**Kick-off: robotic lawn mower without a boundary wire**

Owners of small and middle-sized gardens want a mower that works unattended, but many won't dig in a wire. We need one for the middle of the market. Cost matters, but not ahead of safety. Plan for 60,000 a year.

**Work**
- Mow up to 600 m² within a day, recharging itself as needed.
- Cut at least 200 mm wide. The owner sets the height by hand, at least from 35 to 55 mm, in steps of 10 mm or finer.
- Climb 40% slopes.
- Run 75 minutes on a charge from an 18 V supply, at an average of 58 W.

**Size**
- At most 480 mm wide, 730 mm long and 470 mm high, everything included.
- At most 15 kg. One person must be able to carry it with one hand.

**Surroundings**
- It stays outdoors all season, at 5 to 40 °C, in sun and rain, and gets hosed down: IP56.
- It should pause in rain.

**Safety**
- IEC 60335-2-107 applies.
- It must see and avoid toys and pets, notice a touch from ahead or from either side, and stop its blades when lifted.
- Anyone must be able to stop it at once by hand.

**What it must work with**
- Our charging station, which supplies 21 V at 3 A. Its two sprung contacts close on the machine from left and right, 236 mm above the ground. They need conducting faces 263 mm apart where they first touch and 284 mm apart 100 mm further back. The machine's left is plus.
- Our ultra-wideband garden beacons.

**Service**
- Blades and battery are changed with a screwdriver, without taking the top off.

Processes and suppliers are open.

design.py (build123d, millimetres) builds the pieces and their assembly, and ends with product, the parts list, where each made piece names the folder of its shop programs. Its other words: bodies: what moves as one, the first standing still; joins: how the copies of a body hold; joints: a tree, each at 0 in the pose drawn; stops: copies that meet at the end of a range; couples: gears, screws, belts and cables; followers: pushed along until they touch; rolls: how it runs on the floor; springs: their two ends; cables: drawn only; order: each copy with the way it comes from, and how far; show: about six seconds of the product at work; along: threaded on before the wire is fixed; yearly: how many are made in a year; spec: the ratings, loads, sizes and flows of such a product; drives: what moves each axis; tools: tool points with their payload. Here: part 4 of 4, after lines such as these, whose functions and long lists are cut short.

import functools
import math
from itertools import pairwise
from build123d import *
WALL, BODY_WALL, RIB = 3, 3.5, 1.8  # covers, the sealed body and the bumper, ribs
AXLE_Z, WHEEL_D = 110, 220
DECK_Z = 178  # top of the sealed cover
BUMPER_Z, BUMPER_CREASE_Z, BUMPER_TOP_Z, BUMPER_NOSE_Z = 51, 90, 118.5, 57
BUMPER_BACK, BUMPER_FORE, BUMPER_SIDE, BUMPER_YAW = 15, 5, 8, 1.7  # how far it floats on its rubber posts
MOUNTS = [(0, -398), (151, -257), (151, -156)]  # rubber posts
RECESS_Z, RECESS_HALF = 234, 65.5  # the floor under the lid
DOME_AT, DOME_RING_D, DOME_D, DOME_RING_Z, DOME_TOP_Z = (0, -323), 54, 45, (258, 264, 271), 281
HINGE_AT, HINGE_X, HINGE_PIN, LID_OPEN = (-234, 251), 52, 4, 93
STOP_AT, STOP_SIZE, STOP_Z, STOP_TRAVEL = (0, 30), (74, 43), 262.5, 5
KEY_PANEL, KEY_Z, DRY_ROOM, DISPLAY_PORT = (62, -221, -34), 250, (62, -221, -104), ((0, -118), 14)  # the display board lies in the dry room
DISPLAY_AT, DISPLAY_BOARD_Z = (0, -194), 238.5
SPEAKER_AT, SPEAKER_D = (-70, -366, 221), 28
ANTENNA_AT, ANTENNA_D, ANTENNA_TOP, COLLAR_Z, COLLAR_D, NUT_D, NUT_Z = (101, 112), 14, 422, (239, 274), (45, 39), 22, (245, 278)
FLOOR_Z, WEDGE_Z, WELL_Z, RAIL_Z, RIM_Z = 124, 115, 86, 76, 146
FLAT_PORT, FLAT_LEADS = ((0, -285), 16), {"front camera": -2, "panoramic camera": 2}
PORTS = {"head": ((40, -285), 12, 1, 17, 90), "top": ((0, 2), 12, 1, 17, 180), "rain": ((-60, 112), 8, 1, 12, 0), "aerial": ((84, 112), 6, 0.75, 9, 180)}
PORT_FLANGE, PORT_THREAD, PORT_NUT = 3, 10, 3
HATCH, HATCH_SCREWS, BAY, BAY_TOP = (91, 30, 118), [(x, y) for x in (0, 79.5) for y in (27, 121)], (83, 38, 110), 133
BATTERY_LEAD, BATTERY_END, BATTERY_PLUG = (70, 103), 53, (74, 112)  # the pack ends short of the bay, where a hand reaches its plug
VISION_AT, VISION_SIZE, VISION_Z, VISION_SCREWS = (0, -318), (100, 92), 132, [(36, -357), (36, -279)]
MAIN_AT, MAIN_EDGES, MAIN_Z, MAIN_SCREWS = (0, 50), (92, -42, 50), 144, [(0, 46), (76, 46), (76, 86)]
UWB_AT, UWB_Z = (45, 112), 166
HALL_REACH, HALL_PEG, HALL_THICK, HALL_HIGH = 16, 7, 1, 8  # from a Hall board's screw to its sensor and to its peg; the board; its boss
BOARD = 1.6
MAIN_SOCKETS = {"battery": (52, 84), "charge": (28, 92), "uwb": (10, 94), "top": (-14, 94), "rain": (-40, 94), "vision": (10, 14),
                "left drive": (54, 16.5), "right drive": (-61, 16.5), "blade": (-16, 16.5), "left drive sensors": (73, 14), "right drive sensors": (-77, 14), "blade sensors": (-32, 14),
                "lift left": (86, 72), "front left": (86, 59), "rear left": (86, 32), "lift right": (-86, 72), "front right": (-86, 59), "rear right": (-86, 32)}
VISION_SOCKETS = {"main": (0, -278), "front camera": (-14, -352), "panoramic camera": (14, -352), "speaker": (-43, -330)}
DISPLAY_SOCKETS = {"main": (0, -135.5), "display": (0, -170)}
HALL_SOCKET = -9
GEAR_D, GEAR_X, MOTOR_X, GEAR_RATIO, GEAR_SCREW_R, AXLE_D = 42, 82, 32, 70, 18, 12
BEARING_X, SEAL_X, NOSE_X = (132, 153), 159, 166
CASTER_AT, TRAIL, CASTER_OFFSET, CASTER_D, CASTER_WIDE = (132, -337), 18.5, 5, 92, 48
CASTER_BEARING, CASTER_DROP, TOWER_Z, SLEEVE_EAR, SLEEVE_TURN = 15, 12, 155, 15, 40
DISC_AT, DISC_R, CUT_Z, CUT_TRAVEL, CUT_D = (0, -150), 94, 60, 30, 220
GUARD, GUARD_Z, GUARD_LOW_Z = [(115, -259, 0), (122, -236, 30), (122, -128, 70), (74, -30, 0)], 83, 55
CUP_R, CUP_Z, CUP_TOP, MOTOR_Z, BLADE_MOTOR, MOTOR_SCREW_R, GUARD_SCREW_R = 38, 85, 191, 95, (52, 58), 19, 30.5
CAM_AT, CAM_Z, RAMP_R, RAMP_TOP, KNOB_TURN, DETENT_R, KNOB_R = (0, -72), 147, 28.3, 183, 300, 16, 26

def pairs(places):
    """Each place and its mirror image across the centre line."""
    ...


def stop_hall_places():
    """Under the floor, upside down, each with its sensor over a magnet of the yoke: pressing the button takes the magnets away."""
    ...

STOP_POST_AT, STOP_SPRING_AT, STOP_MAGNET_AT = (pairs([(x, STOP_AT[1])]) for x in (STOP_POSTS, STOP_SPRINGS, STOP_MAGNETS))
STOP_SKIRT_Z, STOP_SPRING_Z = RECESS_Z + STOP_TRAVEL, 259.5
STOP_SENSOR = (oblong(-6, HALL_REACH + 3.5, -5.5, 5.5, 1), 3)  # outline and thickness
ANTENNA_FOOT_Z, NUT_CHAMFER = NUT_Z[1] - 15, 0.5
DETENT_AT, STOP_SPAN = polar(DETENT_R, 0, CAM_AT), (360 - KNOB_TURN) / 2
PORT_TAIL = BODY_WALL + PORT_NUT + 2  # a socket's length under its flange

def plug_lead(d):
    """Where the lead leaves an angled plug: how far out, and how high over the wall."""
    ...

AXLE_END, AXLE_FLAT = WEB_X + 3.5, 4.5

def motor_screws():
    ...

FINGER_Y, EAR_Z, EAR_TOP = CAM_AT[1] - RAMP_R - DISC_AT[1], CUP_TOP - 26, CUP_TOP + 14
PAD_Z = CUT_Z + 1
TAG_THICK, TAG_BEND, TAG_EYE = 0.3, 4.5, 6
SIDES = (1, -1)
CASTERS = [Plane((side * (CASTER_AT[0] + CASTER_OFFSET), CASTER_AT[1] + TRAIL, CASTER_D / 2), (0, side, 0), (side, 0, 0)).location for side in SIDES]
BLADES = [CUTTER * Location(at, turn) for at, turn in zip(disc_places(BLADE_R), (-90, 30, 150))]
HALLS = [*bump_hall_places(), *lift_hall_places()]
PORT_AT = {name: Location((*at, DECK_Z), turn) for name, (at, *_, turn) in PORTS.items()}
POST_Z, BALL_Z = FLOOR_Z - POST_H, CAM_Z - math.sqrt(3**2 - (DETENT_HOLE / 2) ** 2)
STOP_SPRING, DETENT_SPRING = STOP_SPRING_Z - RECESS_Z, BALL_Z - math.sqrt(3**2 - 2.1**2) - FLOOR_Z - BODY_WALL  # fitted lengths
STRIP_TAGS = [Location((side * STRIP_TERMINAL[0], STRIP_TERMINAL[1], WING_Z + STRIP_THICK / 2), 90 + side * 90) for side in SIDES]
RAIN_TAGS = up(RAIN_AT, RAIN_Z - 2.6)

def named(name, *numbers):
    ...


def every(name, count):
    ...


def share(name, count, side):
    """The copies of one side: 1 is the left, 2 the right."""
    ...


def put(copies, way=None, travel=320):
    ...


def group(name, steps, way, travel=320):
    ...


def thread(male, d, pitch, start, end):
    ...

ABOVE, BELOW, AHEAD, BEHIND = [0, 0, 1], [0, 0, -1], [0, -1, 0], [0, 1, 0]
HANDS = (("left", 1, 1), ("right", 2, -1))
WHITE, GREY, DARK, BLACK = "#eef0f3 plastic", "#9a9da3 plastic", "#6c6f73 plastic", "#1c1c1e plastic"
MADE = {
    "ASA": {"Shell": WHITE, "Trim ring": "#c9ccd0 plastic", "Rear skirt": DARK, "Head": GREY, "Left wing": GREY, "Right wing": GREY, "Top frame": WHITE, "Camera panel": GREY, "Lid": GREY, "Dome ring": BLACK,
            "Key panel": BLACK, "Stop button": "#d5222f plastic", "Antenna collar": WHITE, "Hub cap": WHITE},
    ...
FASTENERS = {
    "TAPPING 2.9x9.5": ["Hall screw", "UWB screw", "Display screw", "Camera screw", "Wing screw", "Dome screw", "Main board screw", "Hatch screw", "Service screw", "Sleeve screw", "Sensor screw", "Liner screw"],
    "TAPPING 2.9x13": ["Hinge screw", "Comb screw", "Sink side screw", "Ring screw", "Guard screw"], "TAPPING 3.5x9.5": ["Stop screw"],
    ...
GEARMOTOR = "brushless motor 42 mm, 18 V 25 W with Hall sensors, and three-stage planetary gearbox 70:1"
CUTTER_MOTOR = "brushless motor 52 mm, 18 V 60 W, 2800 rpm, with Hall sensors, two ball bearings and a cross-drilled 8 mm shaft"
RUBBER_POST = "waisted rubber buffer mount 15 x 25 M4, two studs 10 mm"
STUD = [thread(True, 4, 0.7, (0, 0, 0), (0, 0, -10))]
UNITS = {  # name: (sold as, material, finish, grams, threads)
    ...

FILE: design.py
    "Gearbox output": (GEARMOTOR, "steel", "steel", 255, [thread(False, 5, 0.8, (0, 0, AXLE_END), (0, 0, AXLE_END - 13))]),
    "Blade stator": (CUTTER_MOTOR, "steel", "aluminium", 390, [thread(False, 3, 0.5, (*at, MOTOR_Z), (*at, MOTOR_Z + 7.5)) for at in motor_screws()]), "Blade rotor": (CUTTER_MOTOR, "steel", "steel", 160, []),
    "Battery": ("lithium-ion battery pack 18 V 5000 mAh 5S2P, with protection board and thermistor", "plastic", "#2f5fa8 plastic", 700, []),
    "Front camera": ("sealed fisheye camera 150 degrees with time-of-flight sensor, 5 V 1.2 W", "plastic", "#1b2233 plastic", 38, []),
    "Panoramic camera": ("sealed panoramic camera 360 degrees, 5 V 0.8 W", "plastic", "#101114 plastic", 30, []),
    "Display": ("OLED display 2.42 inch, 3.3 V 0.2 W", "glass", "#0b0c0e plastic", 16, []), "Speaker": ("waterproof loudspeaker with a film cone, 28 mm, 8 ohm 1 W", "steel", "black paint", 6, []),
    "UWB module": ("ultra-wideband transceiver module, 3.3 V 0.5 W", "FR4", "green", 7, []),
    "Antenna": ("flexible ultra-wideband whip antenna with M12 x 1 foot", "plastic", WHITE, 34, [thread(True, 12, 1, (0, 0, NUT_Z[1]), (0, 0, ANTENNA_FOOT_Z))]),
    "Antenna socket": ("sealed bulkhead coaxial socket M12 x 1, with M6 shank", "brass", "nickel", 18,
                       [thread(True, 12, 1, (0, 0, NUT_Z[0]), (0, 0, COLLAR_Z[0] + 16)), thread(True, 6, 1, (0, 0, COLLAR_Z[0] + 2), (0, 0, COLLAR_Z[0] - 8))]),
    "Post top": (RUBBER_POST, "zinc steel", "zinc steel", 2.9, STUD), "Post foot": (RUBBER_POST, "zinc steel", "zinc steel", 2.9, STUD), "Post rubber": (RUBBER_POST, "rubber", "black rubber", 2.4, []),
    **{f"{name} bearing {ring}": (f"sealed ball bearing {size}-2RS", "steel", "steel", grams, []) for name, size in (("Axle", 6901), ("Caster", 608)) for ring, grams in (("outer", 7), ("inner", 4.5))},
    "Axle seal": ("double-lip NBR seal TC 15 x 26 x 7", "rubber", "black rubber", 4.5, []), "Blade seal": ("double-lip NBR seal TC 8 x 22 x 7", "rubber", "black rubber", 4, []),
    "Lower bush": ("wrapped bronze bush 8 x 10 x 8, lined with PTFE", "bronze", "bronze", 1.7, []), "Upper bush": ("sintered bronze bush 8 x 12 x 8", "bronze", "bronze", 3.3, []),
    "Cross pin": ("slotted spring pin ISO 8752 3 x 16, stainless", "stainless steel", "stainless steel", 0.5, []), "Solder tag": ("solder tag M3, tail bent up 90 deg", "brass", "tinned", 0.1, []),
    # screws that pass through a sealed wall; the O-ring in the groove under the head isn't drawn
    **{name: (f"self-sealing pan head {kind} x {long}, with O-ring", "stainless steel", "stainless steel", grams, [thread(True, d, pitch, (0, 0, 0), (0, 0, -long))]) for name, kind, d, pitch, long, grams in (
        ("Gearbox screw", "screw M3", 3, 0.5, 8, 0.7), ("Motor screw", "screw M3", 3, 0.5, 16, 1.1), ("Well screw", "tapping screw 3.9", 3.9, -1.75, 13, 1.6), ("Key panel screw", "tapping screw 2.9", 2.9, -1.3, 13, 0.8))},
    "Lift magnet": ("neodymium ring magnet 12 x 8.4 x 3", "steel", "nickel", 1.3, []),
    "Blade screw": ("stainless shoulder screw M4 for mower blades", "stainless steel", "blackened steel", 1.8, [thread(True, 4, 0.7, (0, 0, PAD_Z), (0, 0, PAD_Z + 6))]),
    **{name: (f"heat-set insert M4 x {long}, 6.3 over the knurl, for a 5.6 hole", "brass", "brass", grams, [thread(False, 4, 0.7, (0, 0, 0), (0, 0, -long))])
       for name, long, grams in (("Post insert", 8, 1.1), ("Cap insert", 6, 0.8), ("Blade insert", 6, 0.8))},
    "Terminal washer": ("conical spring washer DIN 6796 M3, stainless", "stainless steel", "stainless steel", 0.1, []),
    "Stop sensor": ("potted Hall switch IP67 with flange and 3-core lead, 3.3 V", "plastic", BLACK, 2, []),
    "Caster washer": ("large washer ISO 7093 M4", "steel", "zinc steel", 0.8, []), "Axle washer": ("large washer ISO 7093 M5", "steel", "zinc steel", 1.5, []),
    "Breather membrane": ("self-adhesive vent membrane 12 mm, on a polyester carrier", "PET", "white plastic", 0.1, []),
    "Thermal pad": ("thermal gap pad 26 x 26 x 1", "silicone", "blue rubber", 1.8, []),
}
for port, poles, grams in (("head", "4-pole 4 A", 11), ("top", "12-pole", 11), ("rain", "3-pole", 5), ("aerial", "coaxial", 3)):
    d, pitch = PORTS[port][1:3]
    size, seat = f"M{d} x {pitch}", PORT_FLANGE + PORT_THREAD
    UNITS[f"{port.title()} socket"] = (f"sealed panel socket {size}, {poles}, IP67, with O-ring", "brass", "nickel", grams,
                                       [thread(True, d, pitch, (0, 0, 0), (0, 0, -PORT_TAIL)), thread(True, d, pitch, (0, 0, PORT_FLANGE), (0, 0, seat))])
    UNITS[f"{port.title()} socket nut"] = (f"panel nut {size}", "brass", "nickel", round(grams / 4, 1), [thread(False, d, pitch, (0, 0, 0), (0, 0, PORT_NUT))])
    UNITS[f"{port.title()} plug"] = (f"keyed angled plug {size}, {poles}, IP67", "plastic", BLACK, grams, [thread(False, d, pitch, (0, 0, PORT_FLANGE + 2), (0, 0, seat))])
PIECES = {name: {"folder": name.lower().replace(" ", "_"), "material": material, "finish": finish} for material, names in MADE.items() for name, finish in names.items()}
PIECES.update({name: {"bought": sold, **({"finish": "stainless steel"} if name.endswith("screw") else {})} for sold, names in FASTENERS.items() for name in names})
PIECES.update({name: {"bought": sold, "material": material, "finish": finish, "grams": grams, **({"threads": threads} if threads else {})} for name, (sold, material, finish, grams, threads) in UNITS.items()})
for name in ("Comb screw", "Hatch screw", "Service screw", "Sink screw", "Sink side screw", "Skirt low screw", "Caster screw", "Caster washer"):
    PIECES[name]["finish"] = "blackened steel"
for name in ("Rain nut", "Terminal nut"):
    PIECES[name]["finish"] = "stainless steel"

BODIES = {
    "chassis": ["Tub-1"],
    "bumper": ["Bumper-1", "Comb-1", *every("Comb screw", 4), *every("Bumper magnet", 4), *every("Post foot", 5), *every("Post cap", 5), *every("Cap insert", 5)],
    "posts": every("Post rubber", 5),
    "lid": ["Lid-1", "Lid window-1", *every("Lid magnet", 2)],
    "stop button": ["Stop button-1", "Stop yoke-1", *every("Stop screw", 2), *every("Stop magnet", 2)],
    "knob": ["Height cam-1", "Height knob-1"], "detent": ["Detent ball-1"],
    "cutter": ["Motor cup-1", *named("Lower bush", 3, 4), *named("Upper bush", 3, 4), "Blade seal-1", "Blade stator-1", *every("Motor screw", 4), "Blade guard-1", *every("Guard screw", 4)],
    "disc": ["Cutting disc-1", "Blade rotor-1", "Disc hub-1", "Cross pin-1", *every("Disc screw", 3), *every("Blade insert", 3), *every("Blade screw", 3)],
    **{f"blade {k}": [f"Blade-{k}"] for k in (1, 2, 3)},
}
JOINS = [
    ["Trim ring-1", "Shell-1", "glue"], ["Front window-1", "Head-1", "glue"], ["Lid window-1", "Lid-1", "glue"], ["Dome-1", "Dome ring-1", "glue"], ["Panoramic camera-1", "Dome ring-1", "glue"],
    ["Display-1", "Key panel-1", "glue"], ["Keypad-1", "Key panel-1", "glue"], ["Battery pad-1", "Battery-1", "glue"], ["Cam ring-1", "Cover-1", "press"], ["Speaker-1", "Head-1", "glue"], ["Breather membrane-1", "Cover-1", "glue"], ["Camera panel-1", "Top frame-1", "snap"],
    ["Left wing-1", "Charging strip-1", "overmould"], ["Right wing-1", "Charging strip-2", "overmould"], ["Blade seal-1", "Motor cup-1", "press"],
    ["Cross pin-1", "Disc hub-1", "press"], ["Cross pin-1", "Blade rotor-1", "press"], ["Guide rod-1", "Tub-1", "press"], ["Display seal-1", "Top frame-1", "press"],
    ["Front seal-1", "Cover-1", "press"], *[[f"Lid magnet-{k}", "Lid-1" if k < 3 else "Top frame-1", "glue"] for k in range(1, 5)], *[[f"{end} bush-{k}", holder, "press"] for end in ("Lower", "Upper") for k, holder in enumerate(every("Caster sleeve", 2) + ["Motor cup-1"] * 2, 1)],
    *[[copy, holder, how] for name, count, holder, how in (("Post insert", 5, "Tub-1", "press"), ("Blade insert", 3, "Cutting disc-1", "press"),
                                                           ("Bumper magnet", 4, "Bumper-1", "glue"), ("Stop magnet", 2, "Stop yoke-1", "glue")) for copy in every(name, count)],
    *[[f"Cap insert-{k}", f"Post cap-{k}", "press"] for k in range(1, 6)],
]
BUMPER_MIDDLE = [0, sum(y for _, y in pairs(MOUNTS)) / 5, BUMPER_TOP_Z]
JOINTS = [
    {"name": "height knob", "type": "hinge", "on": "chassis", "moves": "knob", "at": [*CAM_AT, CAM_Z], "axis": ABOVE, "range": [0, KNOB_TURN], "holds_by": ["Detent ball-1", "Height cam-1"]},
    {"name": "detent", "type": "slide", "on": "chassis", "moves": "detent", "at": [*DETENT_AT, BALL_Z], "axis": ABOVE, "range": [-1.3, 0]},
    {"name": "cutting height", "type": "slide", "on": "chassis", "moves": "cutter", "at": [*DISC_AT, EAR_Z], "axis": ABOVE, "range": [-CUT_TRAVEL, 0]},
    {"name": "disc", "type": "hinge", "on": "cutter", "moves": "disc", "at": [*DISC_AT, MOTOR_Z], "axis": ABOVE},
    *[{"name": f"blade {k + 1}", "type": "hinge", "on": "disc", "moves": f"blade {k + 1}", "at": [*tuple(place.position)[:2], CUT_Z + 0.3], "axis": ABOVE} for k, place in enumerate(BLADES)],
    # the bumper floats on its posts: they lean to either side, to the rear and ahead, and let it turn a little
    {"name": "bumper sway", "type": "slide", "on": "chassis", "moves": "posts", "at": BUMPER_MIDDLE, "axis": [1, 0, 0], "range": [-BUMPER_SIDE, BUMPER_SIDE]},
    {"name": "bumper", "type": "turn-slide", "on": "posts", "moves": "bumper", "at": BUMPER_MIDDLE, "axis": BEHIND, "about": ABOVE, "range": {"slide": [-BUMPER_FORE, BUMPER_BACK], "turn": [-BUMPER_YAW, BUMPER_YAW]}},
    {"name": "lid", "type": "hinge", "on": "chassis", "moves": "lid", "at": [0, *HINGE_AT], "axis": [1, 0, 0], "range": [0, LID_OPEN], "holds_by": "hand"},
    {"name": "stop button", "type": "slide", "on": "chassis", "moves": "stop button", "at": [*STOP_AT, RECESS_Z], "axis": ABOVE, "range": [-STOP_TRAVEL, 0]},
]
DRIVES = [{"joint": "disc", "by": ["Blade stator-1", "Blade rotor-1"], "rated": 0.2, "peak": 0.26, "speed": 16800}]
COUPLES, DRIVE_STEPS, CASTER_STEPS, WHEEL_STEPS = [], [], [], []

for hand, k, side in HANDS:
    one, rod, out, inward = lambda *names: [f"{name}-{k}" for name in names], f"{hand.title()} caster rod-1", [side, 0, 0], [-side, 0, 0]
    BODIES[f"{hand} wheel"] = [*one("Wheel rim", "Tyre", "Hub cap", "Wheel hub", "Gearbox output", "Bearing spacer", "Seal sleeve", "Axle washer", "Axle screw"), *share("Axle bearing inner", 2, k), *share("Wheel screw", 3, k)]
    BODIES[f"{hand} rotor"] = one("Drive rotor")
    BODIES[f"{hand} caster"] = [rod, *one("Caster cap", "Lift magnet", "Stem screw", "Caster collar", "Caster washer", "Caster screw"), *share("Caster bearing inner", 2, k)]
    BODIES[f"{hand} caster wheel"] = [*one("Caster outer half", "Caster inner half"), *share("Caster bearing outer", 2, k)]
    JOINTS += [
        {"name": f"{hand} wheel", "type": "hinge", "on": "chassis", "moves": f"{hand} wheel", "at": [side * BEARING_X[1], 0, AXLE_Z], "axis": [1, 0, 0]},
        {"name": f"{hand} rotor", "type": "hinge", "on": "chassis", "moves": f"{hand} rotor", "at": [side * GEAR_X, 0, AXLE_Z], "axis": [1, 0, 0]},
        # the swivel has no stop and turns on past its range
        {"name": f"{hand} swivel", "type": "turn-slide", "on": "chassis", "moves": f"{hand} caster", "at": [side * CASTER_AT[0], CASTER_AT[1], WEDGE_Z], "axis": ABOVE, "range": {"slide": [-CASTER_DROP, 0], "turn": [-180, 180]}, "lifted": True},
        {"name": f"{hand} caster wheel", "type": "hinge", "on": f"{hand} caster", "moves": f"{hand} caster wheel", "at": list(CASTERS[k - 1].position), "axis": [1, 0, 0]},
    ]
    COUPLES.append({"follows": f"{hand} rotor", "drive": f"{hand} wheel", "ratio": GEAR_RATIO, "between": one("Drive rotor", "Gearbox output"), "unit": True})
    DRIVES.append({"joint": f"{hand} wheel", "by": one("Drive stator", "Drive rotor"), "rated": 4.2, "peak": 8, "speed": 260})
    JOINS += [[*one("Tyre", "Wheel rim"), "overmould"], [*one("Hub cap", "Wheel rim"), "snap"], [*one("Axle seal", "Drive housing"), "press"], [*one("Caster outer half", "Caster inner half"), "weld"],
              [*one("Lift magnet", "Caster cap"), "glue"], [*one("Seal sleeve", "Gearbox output"), "glue"], [*one("Caster collar"), rod, "press"],
              *[[copy, *one(holder), "press"] for name, holder in (("Axle bearing outer", "Drive housing"), ("Axle bearing inner", "Gearbox output")) for copy in share(name, 2, k)],
              *[[copy, *one(half), "press"] for copy, half in zip(share("Caster bearing outer", 2, k), ("Caster outer half", "Caster inner half"))],
              *[[copy, rod, "press"] for copy in share("Caster bearing inner", 2, k)]]  # a push fit on the drawn bar, trapped between collar and washer
    bearing = lambda name, n: [f"{name} bearing outer-{2 * k - 2 + n}", f"{name} bearing inner-{2 * k - 2 + n}"]
    # a tube through the open nose backs the first bearing's inner ring while the shaft goes in; the second is pressed by both its rings; the seal clears the bare shaft
    DRIVE_STEPS += [*group(f"{hand} drive", [put(one("Drive housing")), put(bearing("Axle", 1), inward, 40), put(one("Drive stator", "Drive rotor", "Gearbox ring", "Gearbox output"), inward, 80),
                                             put(share("Gearbox screw", 4, k), out, 70), put(one("Bearing spacer"), out, 60), put(bearing("Axle", 2), out, 45), put(one("Axle seal"), out, 40),
                                             put(one("Seal sleeve"), out, 40), put(one("Housing ring"), inward, 110)], out, 160),
                    put(share("Housing screw", 4, k), out, 80), put(one("Wheel hub"), out, 40), put(one("Axle washer"), out, 20), put(one("Axle screw"), out, 30)]
    CASTER_STEPS += [*group(f"{hand} caster", [
        put(rod), *group(f"{hand} sleeve", [put(one("Caster sleeve")), put(one("Lower bush"), ABOVE, 30), put(one("Upper bush"), ABOVE, 20)], ABOVE, 50),
        put(one("Caster cap"), ABOVE, 20), put(one("Stem screw"), ABOVE, 25), put(one("Lift magnet"), ABOVE, 20), put(one("Caster collar"), out, 70)], BELOW, 120),
        put(named("Sleeve screw", k, k + 2), BELOW, 120),
        *group(f"{hand} caster wheel", [put(one("Caster inner half")), put(one("Caster outer half"), out, 30), put(bearing("Caster", 1), out, 20), put(bearing("Caster", 2), inward, 20)], out, 120),
        put(one("Caster washer"), out, 60), put(one("Caster screw"), out, 60)]
    WHEEL_STEPS += [*group(f"{hand} wheel", [put(one("Wheel rim")), put(one("Tyre"), out, 60)], out, 100), put(share("Wheel screw", 3, k), out, 60), put(one("Hub cap"), out, 50)]

ORDER = [
    put("Tub-1"), put(every("Post insert", 5), BELOW, 80), put(every("Guide rod", 2), ABOVE, 60), put("Detent spring-1", ABOVE, 60), put("Detent ball-1", ABOVE, 70), put("Height cam-1", ABOVE, 90),
    put("Sink gasket-1", BELOW, 80), put("Heat sink-1", BELOW, 80), put(every("Sink screw", 4) + every("Sink side screw", 2), BELOW, 80),
    put("Thermal pad-1", ABOVE, 120), put("Vision board-1", ABOVE, 120), put(every("Vision screw", 4), ABOVE, 120), *DRIVE_STEPS, *CASTER_STEPS,
    put(every("Hall board", 6), ABOVE, 120), put(every("Hall screw", 6), ABOVE, 120), put("Main board-1", ABOVE, 120), put(every("Main board screw", 5), ABOVE, 120),
    *group("cutter", [put("Motor cup-1"), put(named("Lower bush", 3, 4), ABOVE, 50), put(named("Upper bush", 3, 4), ABOVE, 20), put("Blade seal-1", ABOVE, 120), put(["Blade stator-1", "Blade rotor-1"], ABOVE, 130),
                      put(every("Motor screw", 4), BELOW, 40), put("Disc hub-1", BELOW, 20), put("Cross pin-1", BEHIND, 70)], ABOVE, 180),
    put("Boot-1", BELOW, 140), put("Boot ring-1", BELOW, 140), put(every("Ring screw", 6), BELOW, 140),
    put("Perimeter seal-1", ABOVE, 110),
    *group("cover", [put("Cover-1"), put("Front seal-1", ABOVE, 60), put([f"{port.title()} socket-1" for port in PORTS], ABOVE, 60), put([f"{port.title()} socket nut-1" for port in PORTS], BELOW, 50),
                     put("Cam ring-1", BELOW, 90), put("Breather membrane-1", ABOVE, 60), put("UWB module-1", BELOW, 50), put(every("UWB screw", 2), BELOW, 50)], ABOVE, 120),
    put(every("Cover screw", 14), ABOVE, 110), put(every("Well screw", 2), BELOW, 160),
    put(["Aerial plug-1", "Rain plug-1"], ABOVE, 40),  # plugged in while the shell is held over the cover
    *group("shell", [put("Shell-1"), put("Trim ring-1", ABOVE, 90), put("Antenna collar-1", ABOVE, 50), put("Antenna socket-1", ABOVE, 60), put("Socket nut-1", BELOW, 140),
                     put(every("Rain electrode", 2), ABOVE, 60), put(named("Solder tag", 3, 4), BELOW, 140), put(every("Rain nut", 2), BELOW, 140), put("Shell liner-1", BELOW, 140), put(every("Liner screw", 10), BELOW, 140)], ABOVE, 140),
    *group("head", [put("Head-1"), put("Front window-1", AHEAD, 30), put("Speaker-1", ABOVE, 70), {"put": ["Front camera-1"], "path": [[0, 12, 0], [0, 0, 80]]}, put(every("Camera screw", 2), ABOVE, 80),
                    *[step for hand, k, side in HANDS for step in group(f"{hand} wing", [put(f"Charging strip-{k}"), put(f"{hand.title()} wing-1", [-side, 0, 0], 60), put(f"Terminal screw-{k}", BELOW, 20),
                                                                                     *[put(f"{name}-{k}", ABOVE, 20) for name in ("Solder tag", "Terminal washer", "Terminal nut")]], ABOVE, 40)],
                    put(every("Wing screw", 4), ABOVE, 40)], ABOVE, 120),
    put(every("Head screw", 8), ABOVE, 120), put(["Head plug-1", "Top plug-1"], ABOVE, 100),  # through the open head, with the top lying beside it
    *group("top", [put("Top frame-1"), put(every("Stop sensor", 2), BELOW, 20), put(every("Sensor screw", 2), BELOW, 20), put(named("Lid magnet", 3, 4), ABOVE, 30), put("Display seal-1", BELOW, 40),
                   put("Display board-1", ABOVE, 40), put(every("Display screw", 4), ABOVE, 40),
                   put("Panel gasket-1", ABOVE, 40), put("Height knob-1", ABOVE, 60), *group("key panel", [put("Key panel-1"), put("Display-1", BELOW, 30), put("Keypad-1", BELOW, 30)], ABOVE, 40), put(every("Key panel screw", 6), BELOW, 30),
                   put(every("Stop spring", 2), ABOVE, 40), put("Stop button-1", ABOVE, 50), *group("stop yoke", [put("Stop yoke-1"), put(every("Stop magnet", 2), ABOVE, 20)], BELOW, 30), put(every("Stop screw", 2), BELOW, 30),
                   *group("lid", [put("Lid-1"), put("Lid window-1", ABOVE, 20), put(every("Lid magnet", 2), BELOW, 20), {"put": ["Hinge block-1"], "path": [[-7, 0, 0], [0, 0, -30]]}, {"put": ["Hinge block-2"], "path": [[7, 0, 0], [0, 0, -30]]}], ABOVE, 50),
                   put(every("Hinge screw", 2), BELOW, 30)], ABOVE, 90),
    put(every("Frame screw", 4), ABOVE, 70),
    *group("camera panel", [put("Camera panel-1"), *group("dome", [put("Dome ring-1"), put("Panoramic camera-1", BELOW, 40), put("Dome-1", ABOVE, 20)], ABOVE, 40), put(every("Dome screw", 3), BELOW, 50)], ABOVE, 70),
    put("Rear skirt-1", BEHIND, 120), put(every("Grip screw", 2), BEHIND, 70), put(every("Skirt top screw", 2) + every("Skirt low screw", 2), BELOW, 220),
    *[put([f"Post top-{k}", f"Post rubber-{k}", f"Post foot-{k}"], BELOW, 140) for k in range(1, 6)],
    {"group": "bumper", "steps": [put("Bumper-1"), put(every("Bumper magnet", 4), ABOVE, 20), put("Comb-1", BELOW, 50), put(every("Comb screw", 4), BELOW, 50)]},
    {"put": ["@bumper"], "path": [[0, 0, -35], [0, 8, 0], [0, 0, -105]]},
    *[step for k in range(1, 6) for step in group(f"post cap {k}", [put(f"Post cap-{k}"), put(f"Cap insert-{k}", ABOVE, 15)], BELOW, 110)],
    *group("battery", [put("Battery-1"), put("Battery pad-1", ABOVE, 20)], BELOW, 150), put("Hatch gasket-1", BELOW, 110), put("Battery hatch-1", BELOW, 110), put(every("Hatch screw", 6), BELOW, 110),
    put("Service gasket-1", BELOW, 130), put("Service hatch-1", BELOW, 130), put(every("Service screw", 2), BELOW, 130), put("Blade guard-1", BELOW, 100), put(every("Guard screw", 4), BELOW, 100),
    *group("disc", [put("Cutting disc-1"), put(every("Blade insert", 3), BELOW, 20), put(every("Blade", 3), BELOW, 20), put(every("Blade screw", 3), BELOW, 20)], BELOW, 100), put(every("Disc screw", 3), BELOW, 100),
    *WHEEL_STEPS, put("Antenna nut-1", ABOVE, 60), put("Antenna-1", ABOVE, 40),
]


def cable(d, colour, *points):
    """A cable through points of the chassis, or of the body that a point names first."""
    places = [point if isinstance(point[0], str) else ("chassis", point) for point in points]
    runs = [Vector(b) - Vector(a) for (_, a), (_, b) in pairwise(places)]
    ways = [(a / a.length**2 + b / b.length**2).normalized() for a, b in pairwise([runs[0], *runs, runs[-1]])]
    return {"d": d, "finish": colour + " rubber", "through": [[body, [round(v, 1) for v in at], [round(v, 2) for v in way]] for (body, at), way in zip(places, ways)]}


def into(sockets, name, z, rise=14):
    """The last two points of a cable: over its socket, and in it."""
    return (*sockets[name], z + rise), (*sockets[name], z)


def into_edge(name):
    """The last points of a motor's lead, whose plug lies level at the main board's front edge."""
    x, y = MAIN_SOCKETS[name]
    return (x, y - 22, ON_MAIN + 2.5), (x, y - 8.5, ON_MAIN + 2.5)


def from_hall(k):
    return [tuple((HALLS[k] * Pos(HALL_SOCKET, 0, z)).position) for z in (HALL_THICK, HALL_THICK + 8)]


def from_tag(place):
    return [tuple((place * Pos(TAG_BEND + out, 0, TAG_EYE)).position) for out in (0, 6)]


def into_plug(port, aside=0):
    """The last points of a lead that ends in a plug on the cover."""
    reach, high = plug_lead(PORTS[port][1])
    return [tuple((PORT_AT[port] * Pos(reach + out, aside, high)).position) for out in (8, 0)]


def from_socket(port, aside=0):
    """The first points of a socket's tail, under the cover."""
    x, y = PORTS[port][0]
    return [(x + aside, y, DECK_Z - PORT_TAIL - drop) for drop in (0, 2)]


def through_seal(lead):
    """The points of a flat cable on its way down through the cover."""
    x, y = FLAT_PORT[0]
    return [(x, y + FLAT_LEADS[lead], DECK_Z + rise) for rise in (10, 3.5, -5.5, -10)]


def into_camera_socket(name):
    x, y = VISION_SOCKETS[name]
    return (x, y - 12, ON_VISION + 4), (x, y - 9, ON_VISION + 1), (x, y - 4, ON_VISION + 1)


ON_MAIN, ON_VISION, ON_DISPLAY = MAIN_Z + BOARD, VISION_Z + BOARD, DISPLAY_BOARD_Z + BOARD
# Supply rails
#   18 V (15 to 21 V), 15 A fuse: battery to the main board, by two cores of 1.5 mm2 and a signal pair, which plug into it in the bay
#   charging, 21 V 3 A from the two strips (left plus, right minus) by cores of 0.5 mm2: 5 A fuse, shunt, a transistor that the microcontroller opens at 0.2 A or outside 0 to 45 C, and a diode; docked, the station feeds the logic
#   18 V logic rail, 1 A: through the power latch, which the power key or the station closes and the microcontroller holds; switched off, only a sense divider draws (16 uA) and the motor rail is dead
#   18 V motor rail, 12 A peak: through the stop switch, a transistor behind a flip-flop; either stop sensor or the watchdog clears it, and only the start key, by the microcontroller, sets it again
#   5 V, 3 A: step-down converter on the main board; to the vision board (processor, cameras, speaker amplifier) by its link
#   3.3 V, 0.8 A: regulator on the main board; microcontroller, inertial unit, all Hall sensors, display board, UWB module
# Loads and inputs
#   left and right drive motor, 1.8 A rated, 3.5 A peak: one three-phase bridge of six transistors each, by 3 x 0.5 mm2; the Hall sensors, which are the encoder, by a 5-core lead of their own
#   blade motor, 3.8 A rated, 5 A peak: the third bridge, by 3 x 0.75 mm2 and a 5-core lead, with a loop for the cutting height; all three brake by shorting their phases
#   four collision and two lift sensors: one 3-core lead each, to inputs of the microcontroller
#   top socket: both stop sensors (3 cores each), and display, keys and power key (6 cores); head socket: charging strips and speaker; rain socket: two wires to a protected analogue input
#   aerial socket: the antenna's coaxial lead to the UWB module, and a 4-core lead from there; cameras: flat cables that plug into the vision board and into each camera
# Each lead from the cover to a board has a loop that lets the cover be lifted by 130, and those of shell and top have one that lets them be held aside
# A lead of several cores is drawn as one cable, and its plugs on the boards are left out
CABLES = [
    *[cable(d, colour, (BATTERY_END - 8, BATTERY_PLUG[0] - 3 * k, BATTERY_PLUG[1]), (BATTERY_END + 3, BATTERY_PLUG[0] - 3 * k, BATTERY_PLUG[1]), (66 + 3 * k, 82, 113), (70 + 3 * k, 98, 120),
            *[(BATTERY_LEAD[0] + 3 * k, BATTERY_LEAD[1] + 1.5, BAY_TOP + rise) for rise in (-2, 4)], (72 + 2 * k, 111, 146 + k), (67, 121, 150 + 3 * k), (57, 121.5, 151 + 3 * k),
            *[(MAIN_SOCKETS["battery"][0], MAIN_SOCKETS["battery"][1] + out, ON_MAIN + 5.5 + 3 * k) for out in (28, 16.5, 6)]) for k, d, colour in ((1, 2.6, "red"), (0, 2.6, "black"), (-1, 2, "yellow"))],
    *[cable(4, "black", (side * MOTOR_X, -6, AXLE_Z), (side * 24, -6, AXLE_Z + 1), (side * 12, -8, 122), (side * 16, -16, 138), (side * 32, -26, 144), (MAIN_SOCKETS[f"{hand} drive"][0] - side * 6, -22, 147), *into_edge(f"{hand} drive"))
      for hand, k, side in HANDS],
    *[cable(3, "white", (side * MOTOR_X, 3, AXLE_Z), (side * 26, 3, AXLE_Z + 1), (side * 17, 2, 120), (side * 22, 0, 134), (side * 42, -3, 140), (side * 66, -5, 142), (side * 82, -8, 152), (side * 81, -1, 164),
            (MAIN_SOCKETS[f"{hand} drive sensors"][0] + side, 9, 164), *into(MAIN_SOCKETS, f"{hand} drive sensors", ON_MAIN, 9)) for hand, k, side in HANDS],
    cable(4.5, "black", ("cutter", (-12, -150, MOTOR_Z + BLADE_MOTOR[1])), ("cutter", (-12, -150, 188)), ("cutter", (-22, -134, 204)), (-40, -104, 198), (-48, -80, 170), (-46, -52, 156), (-24, -26, 152), *into_edge("blade")),
    cable(3, "white", ("cutter", (-18, -147, MOTOR_Z + BLADE_MOTOR[1])), ("cutter", (-18, -147, 188)), ("cutter", (-28, -132, 202)), (-46, -105, 196), (-54, -80, 169), (-53, -40, 160), (-42, -6, 164), (-34, 8, 164),
          *into(MAIN_SOCKETS, "blade sensors", ON_MAIN, 9)),
    cable(3.5, "grey", *into(VISION_SOCKETS, "main", ON_VISION, 9)[::-1], (6, -272, 154), (26, -258, 156), (78, -220, 156), (80, -60, 156), (44, -28, 160), (18, -2, 165), (12, 9, 164), *into(MAIN_SOCKETS, "vision", ON_MAIN, 9)),
    *[cable(3, "white", *from_hall(n), (side * (108 - 6 * lane), from_hall(n)[0][1] + 22, 164 - 4 * lane), (side * (97 - 3.5 * lane), -110, 161 - 3 * lane), (side * (97 - 3.5 * lane), 0, 162 - lane), *into(MAIN_SOCKETS, f"{name} {hand}", ON_MAIN, 11))
      for hand, k, side in HANDS for lane, (name, n) in enumerate((("lift", 3 + k), ("front", k - 1), ("rear", 1 + k)))],
    *[cable(3, "white", *[tuple((place * Pos(x, 0, STOP_SENSOR[1] / 2)).position) for x in (-6, -12)], (side * 5 + 14, -14, 218), (44, -18 + side * 2, 210), (62, 6 + side * 2, 206), (28, 42 + side * 2, 204), (-24, 43 + side * 2, 204),
            (-56, 24, 202 + side * 2), (-46, 4, 199 + side * 2), *into_plug("top", side * 3)) for place, side in zip(stop_hall_places(), SIDES)],
    cable(3, "grey", *[(0, DISPLAY_SOCKETS["main"][1] + out, ON_DISPLAY + 2.3) for out in (2.5, 8)], (0, DISPLAY_PORT[0][1] - 2.7, 239.8), *[(*DISPLAY_PORT[0], RECESS_Z + rise) for rise in (1, -6)], (-6, -114, 221.5), (-24, -104, 221), (-30, -80, 222),
          (-40, -36, 222), (-62, -16, 210), (-52, 0, 200), *into_plug("top")),
    cable(4, "grey", *from_socket("top"), (3, -3, 156), (14, -11, 152), (28, -6, 155), (34, 16, 162), (52, 46, 165), (30, 64, 165), (-20, 44, 165), (-52, 56, 165), (-40, 80, 165), (-22, 91, 164.5), *into(MAIN_SOCKETS, "top", ON_MAIN, 9)),
    cable(0.3, "orange", (0, DISPLAY_AT[1] + 19, KEY_Z - 4), (0, -172, KEY_Z - 4.5), (*DISPLAY_SOCKETS["display"], ON_DISPLAY)),
    cable(0.3, "orange", (-8, -360, 222), (-8, -335, 216), (-2, -298, 198), *through_seal("front camera"), (-14, -278, 163), (-14, -240, 163), (-14, -234, 158), (-14, -240, 153), (-14, -356, 147), *into_camera_socket("front camera")),
    cable(0.3, "orange", (*DOME_AT, 244), (0, -316, 240), (0, -305, 232), (0, -296, 222), (0, -250, 218), (0, -243, 211), (0, -250, 204), (0, -276, 198), *through_seal("panoramic camera"),
          (14, -276, 165), (14, -240, 165), (14, -234, 162), (14, -240, 160), (14, -280, 159), (14, -356, 147), *into_camera_socket("panoramic camera")),
    cable(1.6, "red", (SPEAKER_AT[0], SPEAKER_AT[1] + 5, SPEAKER_AT[2]), (-68, -345, 218), (-50, -280, 204), (-10, -232, 198), (30, -238, 198), *into_plug("head")),
    cable(1.6, "red", *from_socket("head", -3), (36, -293, 159), (40, -330, 162), (24, -372, 162), (-30, -376, 162), (-62, -352, 160), (-50, -334, 153), *into(VISION_SOCKETS, "speaker", ON_VISION, 10)),
    *[cable(2, colour, *from_tag(tag), (side * 78, -292, 232), (side * 50 + 14, -248, 214), (side * 10 + 38, -236, 202), *into_plug("head", -side * 2.5)) for side, tag, colour in zip(SIDES, STRIP_TAGS, ("red", "black"))],
    *[cable(2, colour, *from_socket("head", 1.5 + side * 1.2), (50, -290 - side, 158), (78 + side, -300 - side, 163), (96 + side, -270, 165), (85 + side, -220, 165), (87 + side, -50, 166), (70 + side, 34, 167), (56 + side, 70, 167), (36 + side, 86, 167),
            (MAIN_SOCKETS["charge"][0] + side * 2, MAIN_SOCKETS["charge"][1], ON_MAIN + 15), (MAIN_SOCKETS["charge"][0] + side * 2, MAIN_SOCKETS["charge"][1], ON_MAIN)) for side, colour in zip(SIDES, ("red", "black"))],
    cable(2, "black", (*ANTENNA_AT, COLLAR_Z[0] - 12), (*ANTENNA_AT, 220), (88, 118, 208), (20, 126, 204), (-4, 118, 200), (14, 110, 196), *into_plug("aerial")),
    cable(2, "black", *from_socket("aerial"), (77, 112, 159), (66, 112, 159.5), (UWB_AT[0] + 12, UWB_AT[1], UWB_Z - 4)),
    cable(2, "white", (UWB_AT[0] - 12, UWB_AT[1], UWB_Z - 4), (26, 112, 159), (0, 120, 156), (-44, 121, 152), (-56, 112, 151), (-40, 104, 154), (-4, 104, 161), (6, 97, 161), *into(MAIN_SOCKETS, "uwb", ON_MAIN, 9)),
    *[cable(1.6, "blue", *from_tag(tag), (-76, 112 + step, 222), (-20, 104 + step, 216), (24, 106 + step, 214), (34, 118 + step, 212), (10, 122 + step, 210), (-28, 114 + step, 198), *into_plug("rain", step))
      for tag, step in zip(RAIN_TAGS, (-1.2, 1.2))],
    cable(2.5, "blue", *from_socket("rain"), (-69, 113, 157), (-92, 112, 157), (-99, 94, 160), (-80, 76, 160), (-58, 62, 160), (-50, 76, 161), (-44, 89, 162), *into(MAIN_SOCKETS, "rain", ON_MAIN, 9)),
]

product = {
    "name": "Wire-free robotic lawn mower",
    "yearly": 60000,
    "pieces": PIECES,
    "bodies": BODIES,
    "joins": JOINS,
    "joints": JOINTS,
    "drives": DRIVES,
    "couples": COUPLES,
    "stops": [{"joint": "height knob", "at": 0, "between": ["Height cam-1", "Tub-1"]}, {"joint": "height knob", "at": KNOB_TURN, "between": ["Height cam-1", "Tub-1"]},
              *[{"joint": joint, "at": end, "between": ["Bumper-1", "Tub-1"]} for joint, ends in (("bumper.slide", (-BUMPER_FORE, BUMPER_BACK)), ("bumper sway", (-BUMPER_SIDE, BUMPER_SIDE))) for end in ends],
              {"joint": "lid", "at": 0, "between": ["Lid-1", "Top frame-1"]}, {"joint": "lid", "at": LID_OPEN, "between": ["Lid-1", "Hinge block-1"]},
              {"joint": "stop button", "at": 0, "between": ["Stop yoke-1", "Top frame-1"]}, {"joint": "stop button", "at": -STOP_TRAVEL, "between": ["Stop button-1", "Top frame-1"]}],
    "followers": [{"joint": "cutting height", "between": ["Motor cup-1", "Height cam-1"], "toward": -1}, {"joint": "detent", "between": ["Detent ball-1", "Height cam-1"], "toward": 1}],
    "springs": [*[{"copy": f"Stop spring-{k + 1}", "from": ["chassis", [*at, RECESS_Z]], "to": ["stop button", [*at, STOP_SPRING_Z]]} for k, at in enumerate(STOP_SPRING_AT)],
                {"copy": "Detent spring-1", "from": ["chassis", [*DETENT_AT, FLOOR_Z + BODY_WALL]], "to": ["detent", [*DETENT_AT, FLOOR_Z + BODY_WALL + DETENT_SPRING]]},
                *[{"copy": f"Post rubber-{k + 1}", "from": ["chassis", [*at, FLOOR_Z - 1.5]], "to": ["bumper", [*at, POST_Z + 1.5]]} for k, at in enumerate(pairs(MOUNTS))],
                {"copy": "Boot-1", "from": ["chassis", [*DISC_AT, FLOOR_Z]], "to": ["cutter", [*DISC_AT, GUARD_Z]]}],  # a bellows, slack as drawn and stretched as the cutter is lowered
    "rolls": {"along": AHEAD, "wheels": [[f"{hand} {wheel}", copy.format(k)] for hand, k, side in HANDS for wheel, copy in (("wheel", "Tyre-{}"), ("caster wheel", "Caster outer half-{}"))]},
    "tools": [{"on": "Cutting disc-1", "at": [*DISC_AT, CUT_Z], "payload_kg": 0}],
    "cables": CABLES,
    "order": ORDER,
    "show": [{"move": {"lid": LID_OPEN}, "seconds": 0.8}, {"move": {"height knob": 200}, "seconds": 1}, {"move": {"lid": 0}, "seconds": 0.7},
             {"move": {"roll": 700, "disc": 2160}, "seconds": 2.5, "steady": True}, {"move": {"bumper.slide": BUMPER_BACK, "roll": 700 + BUMPER_BACK, "disc": 2340}, "seconds": 0.3},
             {"move": {"bumper.slide": 0, "roll": 450, "disc": 3240, "left swivel.turn": 180, "right swivel.turn": -180}, "seconds": 1.2},
             {"move": {"bumper sway": -BUMPER_SIDE, "disc": 3420}, "seconds": 0.25}, {"move": {"bumper sway": 0, "disc": 3600}, "seconds": 0.25}, {"move": {"stop button": -STOP_TRAVEL}, "seconds": 0.3}],
    "spec": {"size": [432, 650, 420], "grams": 13400, "volts": 18, "watts": 58, "ip": 56, "run_hours": 1.25},
}
